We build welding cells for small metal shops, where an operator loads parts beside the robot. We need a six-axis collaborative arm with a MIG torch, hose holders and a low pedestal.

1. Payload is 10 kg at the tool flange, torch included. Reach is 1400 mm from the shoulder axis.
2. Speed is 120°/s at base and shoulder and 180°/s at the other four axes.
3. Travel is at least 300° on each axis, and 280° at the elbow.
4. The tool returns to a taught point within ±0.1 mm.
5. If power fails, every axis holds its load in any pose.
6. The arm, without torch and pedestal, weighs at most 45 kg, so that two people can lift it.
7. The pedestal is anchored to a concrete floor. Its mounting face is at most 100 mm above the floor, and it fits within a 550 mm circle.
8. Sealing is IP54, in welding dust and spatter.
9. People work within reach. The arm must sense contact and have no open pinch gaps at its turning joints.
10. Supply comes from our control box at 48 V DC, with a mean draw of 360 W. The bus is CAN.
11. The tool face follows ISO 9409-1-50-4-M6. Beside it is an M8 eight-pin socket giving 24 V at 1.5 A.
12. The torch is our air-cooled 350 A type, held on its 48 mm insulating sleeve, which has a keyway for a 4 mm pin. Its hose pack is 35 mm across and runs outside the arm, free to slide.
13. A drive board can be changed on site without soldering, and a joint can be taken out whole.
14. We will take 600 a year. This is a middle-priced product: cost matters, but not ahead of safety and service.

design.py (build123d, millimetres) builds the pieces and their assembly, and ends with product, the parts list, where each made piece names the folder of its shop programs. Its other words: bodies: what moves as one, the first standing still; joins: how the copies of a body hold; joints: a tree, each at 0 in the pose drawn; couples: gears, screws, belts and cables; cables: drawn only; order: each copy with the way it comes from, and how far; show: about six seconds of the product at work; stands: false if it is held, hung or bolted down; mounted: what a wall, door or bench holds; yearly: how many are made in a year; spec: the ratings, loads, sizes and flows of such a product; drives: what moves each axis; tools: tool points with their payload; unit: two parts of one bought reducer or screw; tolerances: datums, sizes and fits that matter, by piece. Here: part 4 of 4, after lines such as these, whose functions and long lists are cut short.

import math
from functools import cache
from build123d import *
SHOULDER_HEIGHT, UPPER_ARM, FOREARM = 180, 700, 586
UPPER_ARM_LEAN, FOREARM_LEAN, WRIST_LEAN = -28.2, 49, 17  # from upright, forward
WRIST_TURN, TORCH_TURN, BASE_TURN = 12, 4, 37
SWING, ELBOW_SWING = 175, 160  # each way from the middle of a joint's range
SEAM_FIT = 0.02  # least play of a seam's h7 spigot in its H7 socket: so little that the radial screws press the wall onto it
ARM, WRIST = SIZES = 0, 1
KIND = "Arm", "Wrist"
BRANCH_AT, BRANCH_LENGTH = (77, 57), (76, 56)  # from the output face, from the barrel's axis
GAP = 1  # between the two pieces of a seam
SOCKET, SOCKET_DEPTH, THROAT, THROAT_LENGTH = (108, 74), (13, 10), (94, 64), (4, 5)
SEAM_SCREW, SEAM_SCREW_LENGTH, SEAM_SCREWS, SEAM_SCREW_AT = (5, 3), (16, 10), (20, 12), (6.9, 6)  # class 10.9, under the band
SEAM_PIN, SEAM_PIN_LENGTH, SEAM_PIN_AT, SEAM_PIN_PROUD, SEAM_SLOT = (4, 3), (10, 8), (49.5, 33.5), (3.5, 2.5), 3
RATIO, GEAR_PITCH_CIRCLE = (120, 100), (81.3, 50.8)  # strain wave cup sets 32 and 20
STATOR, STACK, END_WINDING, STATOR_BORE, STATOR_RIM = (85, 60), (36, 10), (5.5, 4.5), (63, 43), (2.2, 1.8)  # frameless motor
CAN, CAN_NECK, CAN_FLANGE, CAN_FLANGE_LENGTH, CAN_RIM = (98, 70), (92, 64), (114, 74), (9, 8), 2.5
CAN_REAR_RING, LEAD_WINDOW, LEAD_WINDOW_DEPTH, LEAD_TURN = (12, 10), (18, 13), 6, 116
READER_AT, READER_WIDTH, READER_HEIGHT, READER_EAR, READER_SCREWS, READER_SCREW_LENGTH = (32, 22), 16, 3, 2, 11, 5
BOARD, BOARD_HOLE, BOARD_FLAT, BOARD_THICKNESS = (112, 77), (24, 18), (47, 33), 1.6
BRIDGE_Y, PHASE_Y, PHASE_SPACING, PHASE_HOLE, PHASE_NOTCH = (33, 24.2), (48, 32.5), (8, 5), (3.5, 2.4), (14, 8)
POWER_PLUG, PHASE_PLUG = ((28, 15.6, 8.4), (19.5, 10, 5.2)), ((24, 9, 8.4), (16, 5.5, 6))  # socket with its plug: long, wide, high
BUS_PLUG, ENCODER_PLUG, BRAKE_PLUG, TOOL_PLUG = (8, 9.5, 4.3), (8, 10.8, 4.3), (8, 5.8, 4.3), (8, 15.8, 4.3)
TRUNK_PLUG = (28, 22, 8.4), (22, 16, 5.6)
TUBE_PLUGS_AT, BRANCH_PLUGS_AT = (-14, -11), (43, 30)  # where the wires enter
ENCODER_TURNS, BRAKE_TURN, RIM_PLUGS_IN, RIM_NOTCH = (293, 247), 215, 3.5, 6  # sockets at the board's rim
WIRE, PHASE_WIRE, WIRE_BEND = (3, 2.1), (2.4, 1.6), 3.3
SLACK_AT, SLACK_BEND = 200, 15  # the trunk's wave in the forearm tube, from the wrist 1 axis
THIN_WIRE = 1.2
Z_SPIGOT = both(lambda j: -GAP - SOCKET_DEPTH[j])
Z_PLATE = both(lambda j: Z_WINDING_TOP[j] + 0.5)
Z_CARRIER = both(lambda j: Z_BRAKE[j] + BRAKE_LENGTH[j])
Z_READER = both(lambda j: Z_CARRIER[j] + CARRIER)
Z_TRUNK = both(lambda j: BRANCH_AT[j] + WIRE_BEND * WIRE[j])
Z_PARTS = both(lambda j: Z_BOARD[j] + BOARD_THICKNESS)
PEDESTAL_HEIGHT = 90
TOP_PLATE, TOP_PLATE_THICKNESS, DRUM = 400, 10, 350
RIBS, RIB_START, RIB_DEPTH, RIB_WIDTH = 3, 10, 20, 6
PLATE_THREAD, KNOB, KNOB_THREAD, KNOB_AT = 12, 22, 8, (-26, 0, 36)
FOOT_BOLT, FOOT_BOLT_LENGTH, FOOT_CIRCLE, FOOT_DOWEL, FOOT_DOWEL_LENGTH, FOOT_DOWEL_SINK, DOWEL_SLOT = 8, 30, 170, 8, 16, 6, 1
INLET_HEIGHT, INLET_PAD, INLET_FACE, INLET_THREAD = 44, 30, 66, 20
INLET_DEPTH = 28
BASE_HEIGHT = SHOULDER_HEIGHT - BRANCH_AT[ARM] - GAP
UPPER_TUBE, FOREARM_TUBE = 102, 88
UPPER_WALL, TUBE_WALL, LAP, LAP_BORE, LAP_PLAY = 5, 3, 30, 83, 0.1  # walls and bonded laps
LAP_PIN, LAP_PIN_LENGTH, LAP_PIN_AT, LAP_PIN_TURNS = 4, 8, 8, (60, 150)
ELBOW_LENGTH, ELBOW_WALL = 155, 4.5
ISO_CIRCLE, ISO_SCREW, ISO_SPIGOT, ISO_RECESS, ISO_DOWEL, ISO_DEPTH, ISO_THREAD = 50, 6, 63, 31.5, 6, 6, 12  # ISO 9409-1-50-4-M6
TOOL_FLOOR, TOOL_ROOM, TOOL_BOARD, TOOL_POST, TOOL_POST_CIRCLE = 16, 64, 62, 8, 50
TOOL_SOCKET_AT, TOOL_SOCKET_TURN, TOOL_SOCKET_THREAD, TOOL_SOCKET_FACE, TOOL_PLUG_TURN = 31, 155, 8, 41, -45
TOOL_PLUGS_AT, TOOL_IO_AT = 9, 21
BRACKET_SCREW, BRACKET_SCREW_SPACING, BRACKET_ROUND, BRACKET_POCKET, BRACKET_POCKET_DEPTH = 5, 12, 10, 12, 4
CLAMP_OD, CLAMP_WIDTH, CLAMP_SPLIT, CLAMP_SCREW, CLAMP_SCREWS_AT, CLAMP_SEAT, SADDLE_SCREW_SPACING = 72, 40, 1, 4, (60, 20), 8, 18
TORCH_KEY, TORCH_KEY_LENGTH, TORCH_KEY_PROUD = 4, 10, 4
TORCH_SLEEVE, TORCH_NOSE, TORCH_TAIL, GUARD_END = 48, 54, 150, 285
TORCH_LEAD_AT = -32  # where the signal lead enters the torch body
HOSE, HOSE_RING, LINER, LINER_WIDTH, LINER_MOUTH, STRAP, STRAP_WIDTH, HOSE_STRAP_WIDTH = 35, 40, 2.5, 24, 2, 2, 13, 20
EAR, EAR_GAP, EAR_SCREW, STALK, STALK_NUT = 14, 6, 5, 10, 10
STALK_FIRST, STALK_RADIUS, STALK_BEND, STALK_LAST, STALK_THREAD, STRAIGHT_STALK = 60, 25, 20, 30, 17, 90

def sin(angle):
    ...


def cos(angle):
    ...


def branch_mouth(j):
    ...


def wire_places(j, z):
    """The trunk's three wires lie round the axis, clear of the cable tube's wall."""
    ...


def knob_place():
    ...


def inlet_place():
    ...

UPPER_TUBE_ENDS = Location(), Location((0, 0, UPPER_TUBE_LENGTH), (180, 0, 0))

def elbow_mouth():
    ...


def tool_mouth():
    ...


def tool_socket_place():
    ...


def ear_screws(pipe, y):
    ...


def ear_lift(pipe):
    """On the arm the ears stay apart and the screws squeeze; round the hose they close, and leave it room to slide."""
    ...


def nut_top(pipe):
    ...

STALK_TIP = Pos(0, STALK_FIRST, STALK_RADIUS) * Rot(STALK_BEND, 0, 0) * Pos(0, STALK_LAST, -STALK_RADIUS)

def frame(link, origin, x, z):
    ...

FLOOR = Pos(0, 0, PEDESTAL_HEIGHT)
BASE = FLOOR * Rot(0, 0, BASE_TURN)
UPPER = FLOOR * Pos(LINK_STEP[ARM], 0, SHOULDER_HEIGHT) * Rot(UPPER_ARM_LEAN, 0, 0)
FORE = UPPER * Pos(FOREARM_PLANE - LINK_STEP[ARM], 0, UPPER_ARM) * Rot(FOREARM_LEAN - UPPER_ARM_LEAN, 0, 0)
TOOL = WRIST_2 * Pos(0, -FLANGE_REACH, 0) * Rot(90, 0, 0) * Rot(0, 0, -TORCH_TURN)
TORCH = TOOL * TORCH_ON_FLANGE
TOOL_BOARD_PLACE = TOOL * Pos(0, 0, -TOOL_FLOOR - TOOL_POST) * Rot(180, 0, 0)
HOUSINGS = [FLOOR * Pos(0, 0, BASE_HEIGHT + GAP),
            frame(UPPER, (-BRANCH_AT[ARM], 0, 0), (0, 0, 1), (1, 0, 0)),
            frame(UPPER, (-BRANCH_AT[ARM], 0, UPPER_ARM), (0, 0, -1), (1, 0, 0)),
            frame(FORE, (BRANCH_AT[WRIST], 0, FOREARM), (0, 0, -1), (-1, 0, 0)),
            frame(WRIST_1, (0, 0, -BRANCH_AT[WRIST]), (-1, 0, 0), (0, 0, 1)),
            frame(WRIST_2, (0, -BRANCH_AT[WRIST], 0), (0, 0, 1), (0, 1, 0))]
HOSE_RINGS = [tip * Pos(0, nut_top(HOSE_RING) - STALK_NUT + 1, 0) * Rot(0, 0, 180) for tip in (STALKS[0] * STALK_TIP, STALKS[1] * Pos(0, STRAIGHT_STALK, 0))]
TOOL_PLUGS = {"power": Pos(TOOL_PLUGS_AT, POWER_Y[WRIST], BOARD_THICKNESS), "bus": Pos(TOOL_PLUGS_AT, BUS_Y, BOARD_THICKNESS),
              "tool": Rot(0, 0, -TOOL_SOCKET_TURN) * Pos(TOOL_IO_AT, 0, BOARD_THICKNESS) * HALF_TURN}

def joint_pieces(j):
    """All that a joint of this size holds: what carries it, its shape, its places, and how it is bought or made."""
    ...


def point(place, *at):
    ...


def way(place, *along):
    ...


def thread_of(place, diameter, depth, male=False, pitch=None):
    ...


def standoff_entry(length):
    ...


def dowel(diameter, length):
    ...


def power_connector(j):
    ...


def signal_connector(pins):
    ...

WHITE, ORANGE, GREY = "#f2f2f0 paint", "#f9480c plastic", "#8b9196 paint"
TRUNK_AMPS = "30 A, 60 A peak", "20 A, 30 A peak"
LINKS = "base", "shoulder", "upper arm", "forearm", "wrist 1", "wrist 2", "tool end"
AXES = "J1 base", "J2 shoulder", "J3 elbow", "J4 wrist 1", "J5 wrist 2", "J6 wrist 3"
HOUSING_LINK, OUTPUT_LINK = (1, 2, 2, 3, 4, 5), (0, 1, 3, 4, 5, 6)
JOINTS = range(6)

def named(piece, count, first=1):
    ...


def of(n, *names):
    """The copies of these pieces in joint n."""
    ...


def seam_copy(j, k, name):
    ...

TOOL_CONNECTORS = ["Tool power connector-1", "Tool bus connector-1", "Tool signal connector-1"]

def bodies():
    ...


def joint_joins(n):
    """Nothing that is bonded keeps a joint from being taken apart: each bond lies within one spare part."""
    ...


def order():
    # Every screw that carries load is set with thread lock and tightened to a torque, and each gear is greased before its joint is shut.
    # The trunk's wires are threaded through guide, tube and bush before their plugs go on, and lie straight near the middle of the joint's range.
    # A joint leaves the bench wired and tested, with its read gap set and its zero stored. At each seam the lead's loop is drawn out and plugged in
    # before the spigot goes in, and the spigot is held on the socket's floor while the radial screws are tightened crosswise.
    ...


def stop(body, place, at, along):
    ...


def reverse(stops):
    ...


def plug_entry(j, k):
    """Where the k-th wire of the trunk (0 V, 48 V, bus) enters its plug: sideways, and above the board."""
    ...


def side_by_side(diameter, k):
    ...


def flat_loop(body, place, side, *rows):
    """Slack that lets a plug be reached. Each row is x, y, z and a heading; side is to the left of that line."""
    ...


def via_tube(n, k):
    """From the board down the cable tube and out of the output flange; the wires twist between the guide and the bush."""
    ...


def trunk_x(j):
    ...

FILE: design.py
def pigtail(n, k):
    """From the board down between brake and barrel to the trunk connector."""
    j, here, body = n // 3, HOUSINGS[n], LINKS[HOUSING_LINK[n]]
    y, high = plug_entry(j, k)
    return [stop(body, here, (BRANCH_PLUGS_AT[j], y, Z_PARTS[j] + high), (1, 0, 0)), stop(body, here, (trunk_x(j), y, Z_PARTS[j] + high - WIRE_BEND * WIRE[j]), (0, 0, -1)),
            stop(body, here, (trunk_x(j), y, Z_TRUNK[j] + TRUNK_PLUG[j][0]), (0, 0, -1))]


def via_branch(n, k):
    """From the trunk connector out of the branch, with a loop that lets the plug be reached while the seam is open."""
    j, here, body = n // 3, HOUSINGS[n], LINKS[HOUSING_LINK[n]]
    side, bend, x = -side_by_side(WIRE[j], k), WIRE_BEND * WIRE[j], trunk_x(j)
    middle, radius = TRUNK_PLUG[j][1] / 2 + 1.8 * bend, 1.3 * bend - side
    loop = [stop(body, here, (x - 1, middle + radius * cos(turn), Z_TRUNK[j] + radius * sin(turn)), (0, -sin(turn), cos(turn))) for turn in (-90, 0, 90, 165)]
    return [stop(body, here, (x, side, Z_TRUNK[j]), (0, 0.3, -1)), *loop, stop(body, here, (x + bend, side, BRANCH_AT[j]), (1, 0, 0))]


def via_forearm(k):
    """The arm's wire runs on to the first wrist joint's trunk connector. It is too thick to loop in that branch, so its slack lies in the forearm tube."""
    here, side, bend, x = HOUSINGS[3], side_by_side(WIRE[ARM], k), WIRE_BEND * WIRE[ARM], trunk_x(WRIST)
    slack = flat_loop("forearm", frame(FORE, (0, 0, FOREARM - SLACK_AT), (0, 0, 1), (-1, 0, 0)), side,
                      *[(along * SLACK_BEND, across * SLACK_BEND, 0, heading) for along, across, heading in
                        ((0, 0, 0), (1, 1, 90), (2, 2, 0), (3, 1, -90), (3, -1, -90), (4, -2, 0), (5, -1, 90), (6, 0, 0))])
    return [stop("forearm", FORE, (-10, side, 45), (0, 0, 1)), stop("forearm", FORE, (0, side, ELBOW_LENGTH + LAP), (0, 0, 1)), *slack,
            stop("forearm", here, (x + bend, -side, Z_TRUNK[WRIST] - bend), (-1, 0, 0)), stop("forearm", here, (x, -side, Z_TRUNK[WRIST]), (0, 0, 1))]


def trunk(k):
    """One wire of each joint's pigtail and of each of the seven sections, as (size, stops)."""
    lane = (1, 0, 2)[k]  # the tool board's sockets face the other way, so 0 V and 48 V change sides
    side, small = side_by_side(WIRE[ARM], k), side_by_side(WIRE[WRIST], lane)
    inlet = flat_loop("base", BASE, side, (INLET_DEPTH - INLET_FACE, 0, INLET_HEIGHT, 0), (-17, 18, 42, 70), (10, 38, 36, 0), (42, 2, 28, -90), (2, -40, 20, 180), (-22, -20, 14, 80))
    inlet += [stop("base", BASE * wire_places(ARM, INLET_HEIGHT)[k], (0, 0, 0), (0, 0, 1))]
    upper = [stop("upper arm", UPPER, (12, side * turn, z), (0, 0, 1)) for z, turn in ((UPPER_ARM / 4, 1), (3 * UPPER_ARM / 4, -1))]
    y, high = plug_entry(WRIST, lane)
    tool = flat_loop("tool end", TOOL_BOARD_PLACE, small, (2, 10, 5.5, 70), (13, 18, 8, 0), (24, 2, 10, -90), (0, -22, 10, 180), (-17, -10, 9, 85), (-6, -0.5, 6, 0))
    tool += [stop("tool end", TOOL_BOARD_PLACE, (TOOL_PLUGS_AT, y, BOARD_THICKNESS + high), (1, 0, 0))]
    return [*[(n // 3, pigtail(n, k)) for n in JOINTS],
            (ARM, inlet + reverse(via_tube(0, k))), (ARM, via_branch(0, k)[:-1] + reverse(via_tube(1, k))), (ARM, via_branch(1, k) + upper + reverse(via_branch(2, k))),
            (ARM, via_tube(2, k) + via_forearm(k)), (WRIST, via_tube(3, k) + reverse(via_branch(4, k)[:-1])),
            (WRIST, via_tube(4, k) + reverse(via_branch(5, k)[:-1])), (WRIST, via_tube(5, k) + tool)]


def joint_leads(n):
    """Three phases, two encoder leads and the brake's pair; each comes up through a notch in the board's rim."""
    j, here, body = n // 3, HOUSINGS[n], LINKS[HOUSING_LINK[n]]
    toward = lambda turn, at, along: stop(body, here * Rot(0, 0, turn), at, along)
    low, top, bend, leads = Z_PLATE[j] - LEAD_WINDOW_DEPTH + 2.2, Z_PARTS[j] + PHASE_PLUG[j][2] - PHASE_WIRE[j], WIRE_BEND * PHASE_WIRE[j], []
    for k, colour in enumerate(("blue", "yellow", "green")):
        side, outside = 1.3 * side_by_side(PHASE_WIRE[j], k), CAN[j] / 2 + 1.4 * PHASE_WIRE[j]
        rise = [toward(LEAD_TURN, (outside, side, z), (0, 0, 1)) for z in (low + bend, top - bend)]
        leads.append((PHASE_WIRE[j], colour, [toward(LEAD_TURN, (STATOR[j] / 2 - STATOR_RIM[j] - 0.2, side, low), (1, 0, 0)), *rise,
                                              toward(0, (-PHASE_PLUG[j][0] / 2, PHASE_Y[j] - side_by_side(PHASE_WIRE[j], k), top), (1, 0, 0))]))
    rim, level, bend = BOARD[j] / 2 - RIM_PLUGS_IN, Z_PARTS[j] + ENCODER_PLUG[2] / 2, 3.1 * THIN_WIRE
    over = lambda turn: [toward(turn, (rim + bend, 0, level - bend), (0, 0, 1)), toward(turn, (rim, 0, level), (-1, 0, 0))]
    for side, turn in zip((1, -1), ENCODER_TURNS):
        leads.append((THIN_WIRE, "grey", [toward(0, (side * READER_AT[j], 0.5 - READER_WIDTH / 2, Z_READER[j] + READER_EAR / 2), (0, -1, 0)),
                                          toward(turn, (rim, 0, level - 2 * bend), (1, 0, 0)), *over(turn)]))
    leads.append((THIN_WIRE, "black", [toward(BRAKE_TURN, (CAN[j] / 2, 0, Z_CARRIER[j] - 3), (1, 0, 0)), toward(BRAKE_TURN, (rim + bend, 0, Z_READER[j]), (0, 0, 1)), *over(BRAKE_TURN)]))
    return [{"d": d, "finish": f"{colour} plastic", "through": stops} for d, colour, stops in leads]


def outside_cables():
    floor, socket, inlet = HOSE / 2 - PEDESTAL_HEIGHT, TOOL * tool_socket_place(), BASE * inlet_place()
    # The hose pack's corrugated sleeve is drawn smooth, and it slides in its two rings
    hose = [stop("base", FLOOR, (154, 660, floor), (0, -1, 0)), stop("base", FLOOR, (154, 490, -40), (0, -1, 1)), stop("base", FLOOR, (154, 349, 97), (0, -1, 1)),
            stop("upper arm", HOSE_RINGS[0], (0, 0, -LINER_WIDTH / 2), (0, 0, 1)), stop("upper arm", HOSE_RINGS[0], (0, 0, LINER_WIDTH / 2), (0, 0, 1)),
            stop("upper arm", FLOOR, (148, 245, 470), (-0.1, 0.2, 1)), stop("upper arm", FLOOR, (75, 335, 640), (-0.5, 0.6, 1)), stop("upper arm", FLOOR, (0, 412, 840), (0, 0, 1)),
            stop("forearm", HOSE_RINGS[1], (0, 0, -LINER_WIDTH / 2), (0, 0, 1)), stop("forearm", HOSE_RINGS[1], (0, 0, LINER_WIDTH / 2), (0, 0, 1)),
            stop("forearm", FLOOR, (85, 121, 1229), (0.35, -1, 0.95)), stop("tool end", TORCH, (0, 0, -GUARD_END), (0, 0, 1))]
    loop = [stop("tool end", socket * Rot(0, 0, TOOL_PLUG_TURN), (0, -24, 31), (0, -1, 0)), stop("tool end", TOOL, (-88, 85, 12), (-1, 0.5, 0.2)),
            stop("tool end", TOOL, (-172, 160, 28), (0, 1, 0.2)), stop("tool end", TOOL, (-75, 205, 60), (1, 0.1, 0.3)), stop("tool end", TORCH, (-13, 22.5, TORCH_LEAD_AT), (1, -0.8, 0))]
    inner = [stop("tool end", socket, (0, 0, -6), (0, 0, -1)), *flat_loop("tool end", TOOL_BOARD_PLACE * TOOL_PLUGS["tool"], 0, (-6, 6, 5.5, 80), (3, 23, 5, 50), (10, 24.5, 4.5, -40),
                                                                          (9, 16.5, 4, -140), (0, 11, 3, -150), (-5, 4.5, 2.5, -90), (0, 0, 2.1, 0))]
    supply = [stop("base", inlet, (0, 32, 30), (0, 1, 0)), stop("base", BASE, (-125, 125, 22), (-0.5, 1, -0.3)), stop("base", BASE, (-250, 190, -24), (-1, 0, -0.2)),
              stop("base", BASE, (-470, 190, -28), (-1, 0, -0.1)), stop("base", BASE, (-680, 190, 7 - PEDESTAL_HEIGHT), (-1, 0, 0))]
    return [{"d": HOSE, "finish": "black rubber", "through": hose}, {"d": 5, "finish": "black rubber", "through": loop},
            {"d": THIN_WIRE, "finish": "grey plastic", "through": inner}, {"d": 14, "finish": "black rubber", "through": supply}]


# ================================================================ the product
def pieces():
    made = lambda folder, material, finish: {"folder": folder, "material": material, "finish": finish}
    bought = lambda name, material, finish, grams, *threads: {"bought": name, "material": material, "finish": finish, "grams": grams, **({"threads": list(threads)} if threads else {})}
    screw = lambda name: {"bought": name, "finish": "blackened steel"}
    torch = "air-cooled robot MIG torch, 350 A, 24 degree neck, keyed insulating sleeve 48"
    found = {f"{KIND[j]} {name}": entry for j in SIZES for name, (*_, entry) in joint_pieces(j).items()}
    for j in SIZES:
        found[f"{KIND[j]} band"] = made(f"{KIND[j].lower()}_band", "silicone", ORANGE)
        found[f"{KIND[j]} slide ring"] = made(f"{KIND[j].lower()}_slide_ring", "acetal (POM)", "white plastic")
        found[f"{KIND[j]} seam dowel"] = dowel(SEAM_PIN[j], SEAM_PIN_LENGTH[j])
        found[f"{KIND[j]} seam screw"] = {"bought": f"ISO10642 M{SEAM_SCREW[j]}x{SEAM_SCREW_LENGTH[j]}", "finish": "zinc steel"}
    for name, pipe in ("Upper arm", UPPER_TUBE), ("Forearm", FOREARM_TUBE), ("Hose", HOSE_RING):
        lining, look = ("PA6", "black plastic") if pipe == HOSE_RING else ("rubber EPDM", "black rubber")
        clamp = f"two-screw pipe clamp {pipe} with {lining} lining and M10 nut"
        ears = [thread_of(place, EAR_SCREW, 2 * STRAP) for place in ear_screws(pipe, ear_lift(pipe))]
        found[f"{name} strap with nut"] = bought(clamp, "steel", "zinc steel", round(15 + pipe / 4), thread_of(Location((0, nut_top(pipe), 0), (-90, 0, 0)), STALK, STALK_NUT), *ears)
        found[f"{name} strap"] = bought(clamp, "steel", "zinc steel", round(9 + pipe / 4))
        found[f"{name} liner"] = bought(clamp, lining, look, round(pipe / 8))
    return found | {
        "Pedestal plate": made("pedestal_plate", "mild steel S235", GREY),
        "Pedestal drum": made("pedestal_drum", "mild steel S235", GREY),
        "Pedestal ring": made("pedestal_ring", "mild steel S235", GREY),
        "Pedestal rib": made("pedestal_rib", "mild steel S235", GREY),
        "Hold-down lever": bought("hold-down lever with M12 stud", "zinc", "black paint", 280, thread_of(Location(), PLATE_THREAD, TOP_PLATE_THICKNESS, True),
                                  thread_of(knob_place(), KNOB_THREAD, KNOB_THREAD + 3)),
        "Lever knob": bought(f"ball knob {KNOB} with M{KNOB_THREAD} stud", "steel", "chrome", 46, thread_of(Location(), KNOB_THREAD, KNOB_THREAD, True)),
        "Earth washer": {"bought": "ISO7089 M12"},
        "Earth bolt": {"bought": "ISO4017 M12x12"},
        "Base": made("base", "aluminium A356", WHITE),
        "Base dowel": dowel(FOOT_DOWEL, FOOT_DOWEL_LENGTH),
        "Base bolt": screw(f"ISO4762 M{FOOT_BOLT}x{FOOT_BOLT_LENGTH}"),
        "Supply socket": bought(f"hybrid panel socket M20 x 1.5 with rear plug, 48 V {TRUNK_AMPS[ARM]}, stop rail, earth and bus", "brass", "nickel", 50, thread_of(Location(), INLET_THREAD, 12, True),
                                thread_of(Pos(0, 0, 15), INLET_THREAD, 9, True)),
        "Supply plug": bought(f"angled hybrid cable plug, 48 V {TRUNK_AMPS[ARM]}, stop rail, earth and bus", "brass", "nickel", 60, thread_of(Pos(0, 0, 15), INLET_THREAD, 8)),
        "Upper arm tube": made("upper_arm_tube", "aluminium A356", WHITE),
        "Elbow": made("elbow", "aluminium A356", WHITE),
        "Forearm tube": made("forearm_tube", "aluminium 6063-T6", WHITE),
        "Forearm end": made("forearm_end", "aluminium 6061-T6", WHITE),
        "Lap dowel": dowel(LAP_PIN, LAP_PIN_LENGTH),
        "Tool band": made("wrist_band", "silicone", "#b4b6b8 plastic"),
        "Tool flange": made("tool_flange", "aluminium 6061-T6", "aluminium"),
        "Tool standoff": standoff_entry(TOOL_POST),
        "Tool board": made("tool_board", "FR4", "green plastic"),
        "Tool board screw": {"bought": "ISO7380 M3x6"},
        "Tool power connector": power_connector(WRIST),
        "Tool bus connector": signal_connector(5),
        "Tool signal connector": signal_connector(10),  # 24 V and 0 V have two contacts each
        "Tool socket": bought("screw-in panel connector M8 A, 8 male pins, 30 V, 1.5 A", "brass", "nickel", 5, thread_of(Location(), TOOL_SOCKET_THREAD, 6, True, 1),
                              thread_of(Pos(0, 0, 10), TOOL_SOCKET_THREAD, 7, True, 1)),
        "Tool plug": bought("moulded angled cable plug M8 A, 8 female contacts", "TPU", "black plastic", 10, thread_of(Pos(0, 0, 10), TOOL_SOCKET_THREAD, 6, pitch=1)),
        "Torch adapter": made("torch_adapter", "aluminium 6061-T6", "aluminium"),
        "Adapter dowel": dowel(ISO_DOWEL, 2 * ISO_DEPTH),
        "Adapter screw": screw(f"ISO4762 M{ISO_SCREW}x16"),
        "Torch bracket": made("torch_bracket", "aluminium 6061-T6", "aluminium"),
        "Bracket screw": screw(f"ISO4762 M{BRACKET_SCREW}x16"),
        "Torch saddle": made("torch_saddle", "aluminium 6061-T6", "aluminium"),
        "Torch key": dowel(TORCH_KEY, TORCH_KEY_LENGTH),
        "Saddle screw": screw(f"ISO4762 M{BRACKET_SCREW}x12"),
        "Torch clamp": made("torch_clamp", "aluminium 6061-T6", "aluminium"),
        "Torch clamp screw": screw(f"ISO4762 M{CLAMP_SCREW}x16"),
        "Torch body": bought(torch, "PA6-GF30", "#2e2c2c plastic", 620),
        "Torch bend guard": bought(torch, "PA6", "black plastic", 110),
        "Torch neck nut": bought(torch, "brass", "#b4bd5a paint", 18),
        "Torch neck": bought(torch, "copper", "black paint", 330),
        "Torch tip holder": bought(torch, "brass", "nickel", 110),
        "Torch contact tip": bought(torch, "copper", "copper", 12),
        "Torch nozzle": bought(torch, "copper", "chrome", 65),
        "Strap screw": {"bought": f"ISO4762 M{EAR_SCREW}x16", "finish": "zinc steel"},
        "Hose strap screw": {"bought": f"ISO4762 M{EAR_SCREW}x10", "finish": "zinc steel"},
        "Stalk nut": {"bought": f"ISO4035 M{STALK}"},
        "Bent stalk": made("bent_stalk", "alloy steel 42CrMo4", "zinc steel") | {"threads": [thread_of(end, STALK, STALK_THREAD, True) for end in (Rot(90, 0, 0), STALK_TIP * Rot(-90, 0, 0))]},
        "Straight stalk": {"bought": f"ROD M{STALK}x{STRAIGHT_STALK}", "finish": "zinc steel"},  # class 8.8
    }


# How far each joint stands from the middle of its range, and the sense of its axis against its housing's z.
POSE = 0, UPPER_ARM_LEAN, FOREARM_LEAN - UPPER_ARM_LEAN, 180 + WRIST_LEAN - FOREARM_LEAN, WRIST_TURN - 90, TORCH_TURN
SENSE = 1, 1, 1, -1, 1, 1
# Through its gear, at 75% in the arm and 70% in the wrist, a motor gives 333 and 35 N m for good. Rated is that, within the gear's mean load; peak is the gear's limit.
# The payload takes in the torch. With 10 kg stretched out level the shoulder holds 302 N m: its motor bears that for good, and the controller keeps
# the mean over each cycle, weighted by speed, within the gear's 281. A brake holds 480 N m there, and its stop asks 560 of the gear at most.
RATED, PEAK, SPEED = (281, 35), (459, 82), (120, 120, 180, 180, 180, 180)


def hinge(n):
    """The range is the controller's, but for the elbow's 320°, of which it allows 280°. Within it the arm can reach the pedestal and itself, which the controller's safety zones prevent."""
    swing = ELBOW_SWING if n == 2 else SWING
    return {"name": AXES[n], "type": "hinge", "on": LINKS[n], "moves": LINKS[n + 1], "at": point(HOUSINGS[n], 0, 0, 0), "axis": way(HOUSINGS[n], 0, 0, SENSE[n]),
            "range": [-swing - POSE[n], swing - POSE[n]]}


def tolerances():
    """The sockets and spigots of the seams."""
    sockets = lambda j, *mouths: [{"at": point(mouth, 0, SOCKET[j] / 2, Z_SPIGOT[j] + 2), "size": "H7"} for mouth in mouths]
    spigots = lambda j, *ends: [{"at": point(end, 0, (SOCKET[j] - SEAM_FIT) / 2, Z_SPIGOT[j] + 2), "size": "h7"} for end in ends]
    found = {"Base": sockets(ARM, Pos(0, 0, BASE_HEIGHT + GAP)), "Elbow": sockets(ARM, elbow_mouth()), "Tool flange": sockets(WRIST, tool_mouth()),
             "Upper arm tube": spigots(ARM, *UPPER_TUBE_ENDS), "Forearm end": spigots(WRIST, Location())}
    for j in SIZES:
        found[f"{KIND[j]} housing"] = sockets(j, branch_mouth(j))
        found[f"{KIND[j]} output flange"] = spigots(j, Location())
    return {name: {"general": "ISO 2768-mK", "features": features} for name, features in found.items()}


def posture(*angles, **more):
    return {"move": dict(zip(AXES, angles)), **more}


product = {
    "name": "Six-axis welding cobot arm",
    "yearly": 600,
    "pieces": pieces(),
    "bodies": bodies(),
    "joins": [["Pedestal drum-1", "Pedestal ring-1", "weld"], ["Pedestal plate-1", "Pedestal drum-1", "weld"],  # MAG fillet welds
              *[[rib, other, "weld"] for rib in named("Pedestal rib", RIBS) for other in ("Pedestal drum-1", "Pedestal ring-1", "Pedestal plate-1")],
              *[[pin, "Pedestal plate-1", "press"] for pin in named("Base dowel", 2)],
              *[join for n in JOINTS for join in joint_joins(n)],
              ["Elbow-1", "Forearm tube-1", "glue"], ["Forearm end-1", "Forearm tube-1", "glue"], *[[pin, "Forearm tube-1", "press"] for pin in named("Lap dowel", 4)],
              *[[seam_copy(ARM, k, "seam dowel"), "Upper arm tube-1", "press"] for k in (3, 4)], [seam_copy(WRIST, 2, "seam dowel"), "Forearm end-1", "press"],
              ["Torch key-1", "Torch saddle-1", "press"],
              *[[connector, "Tool board-1", "solder"] for connector in TOOL_CONNECTORS], ["Adapter dowel-1", "Tool flange-1", "press"],
              ["Torch clamp-1", "Torch body-1", "clamp"], ["Upper arm liner-1", "Upper arm tube-1", "clamp"], ["Forearm liner-1", "Forearm tube-1", "clamp"]],
    "joints": [*[hinge(n) for n in JOINTS],
               *[{"name": f"{AXES[n]} rotor", "type": "hinge", "on": LINKS[HOUSING_LINK[n]], "moves": f"{AXES[n]} rotor", "at": hinge(n)["at"], "axis": hinge(n)["axis"]} for n in JOINTS]],
    "couples": [{"follows": f"{AXES[n]} rotor", "drive": AXES[n], "ratio": RATIO[n // 3] * (1 if HOUSING_LINK[n] > n else -1),
                 "between": of(n, "wave generator", "flexspline"), "unit": True} for n in JOINTS],
    "drives": [{"joint": AXES[n], "by": of(n, "stator", "rotor"), "rated": RATED[n // 3], "peak": PEAK[n // 3], "speed": SPEED[n], "brake": True} for n in JOINTS],
    "tools": [{"on": "Tool flange-1", "at": point(TOOL, 0, 0, 0), "payload_kg": 10}],

    # Rails. Two rails of 48 V come from the control box through the supply socket, and run from board to board. The drive rail (8 A mean, 60 A peak;
    #   red and black wires) feeds only the bridges and the tool board. The stop rail (2 A; two cores of the violet cable) feeds each drive board's
    #   brake, its 12 V for the gate drivers, 5 V for encoders and CAN and 3.3 V for the controller. The tool board makes 24 V, 1.5 A, behind a fuse of 2 A.
    #   The box holds the fuses, the brake chopper and the two-channel emergency stop: the motors brake first, and after half a second it opens both
    #   rails. What a moving arm then feeds back can't reach a gate driver or a brake, so the bridges go dead and all six brakes close.
    #   To free a person, a battery in the box feeds the stop rail alone, and a button on the box lifts the chosen brake, over the bus, while it is held.
    #   The rails are extra-low voltage, so the links have no earth wire; the socket's shell earths base and pedestal.
    # Motors (arm 27 A, 37 A peak; wrist 5.5 A, 13 A peak): the board's three-phase bridge, on the blue, yellow and green leads, in one keyed plug.
    # Brakes (24 V, 0.5 A to lift, half of that to hold): a high-side and a low-side switch in series, on the black lead; either one closes the brake.
    # Motor and output encoders (5 V): the board's two serial inputs, on the grey leads.
    # Bus: CAN on the violet cable, from the supply socket through all seven boards. Torch signals: tool board, M8 socket, black loop.
    # Welding current, gas and wire: the hose pack, outside the arm.
    "cables": [*[{"d": WIRE[j], "finish": f"{colour} plastic", "through": stops} for k, colour in enumerate(("black", "red", "violet")) for j, stops in trunk(k)],
               *[lead for n in JOINTS for lead in joint_leads(n)], *outside_cables()],
    "order": order(),
    "tolerances": tolerances(),
    "show": [posture(-44, 22, 40, -46, 30, 10, seconds=1.1), posture(-42.5, 28.4, 44.1, -56.5, 29.4, 10, seconds=0.4),
             posture(-23.1, 28.1, 45.3, -58.8, 30, 20, seconds=1, steady=True), posture(0, 36.2, 34.7, -55.2, 26.2, 30, seconds=1, steady=True),
             posture(0, 29, 28, -42, 26, 30, seconds=0.4), posture(135, 15, 20, -20, -10, 45, seconds=1.4), posture(0, 0, 0, 0, 0, 0, seconds=1.4)],
    "mounted": ["Pedestal ring-1"],  # eight M12 anchors hold it to the floor; they are left undrawn
    "stands": False,
    # Mass: 40 kg for the arm; torch, holders and pedestal are estimated at 19 kg.
    "spec": {"grams": 59000, "volts": 48, "watts": 360, "ip": 54, "mates": [["Tool flange-1", "PCD 50"]]},
}
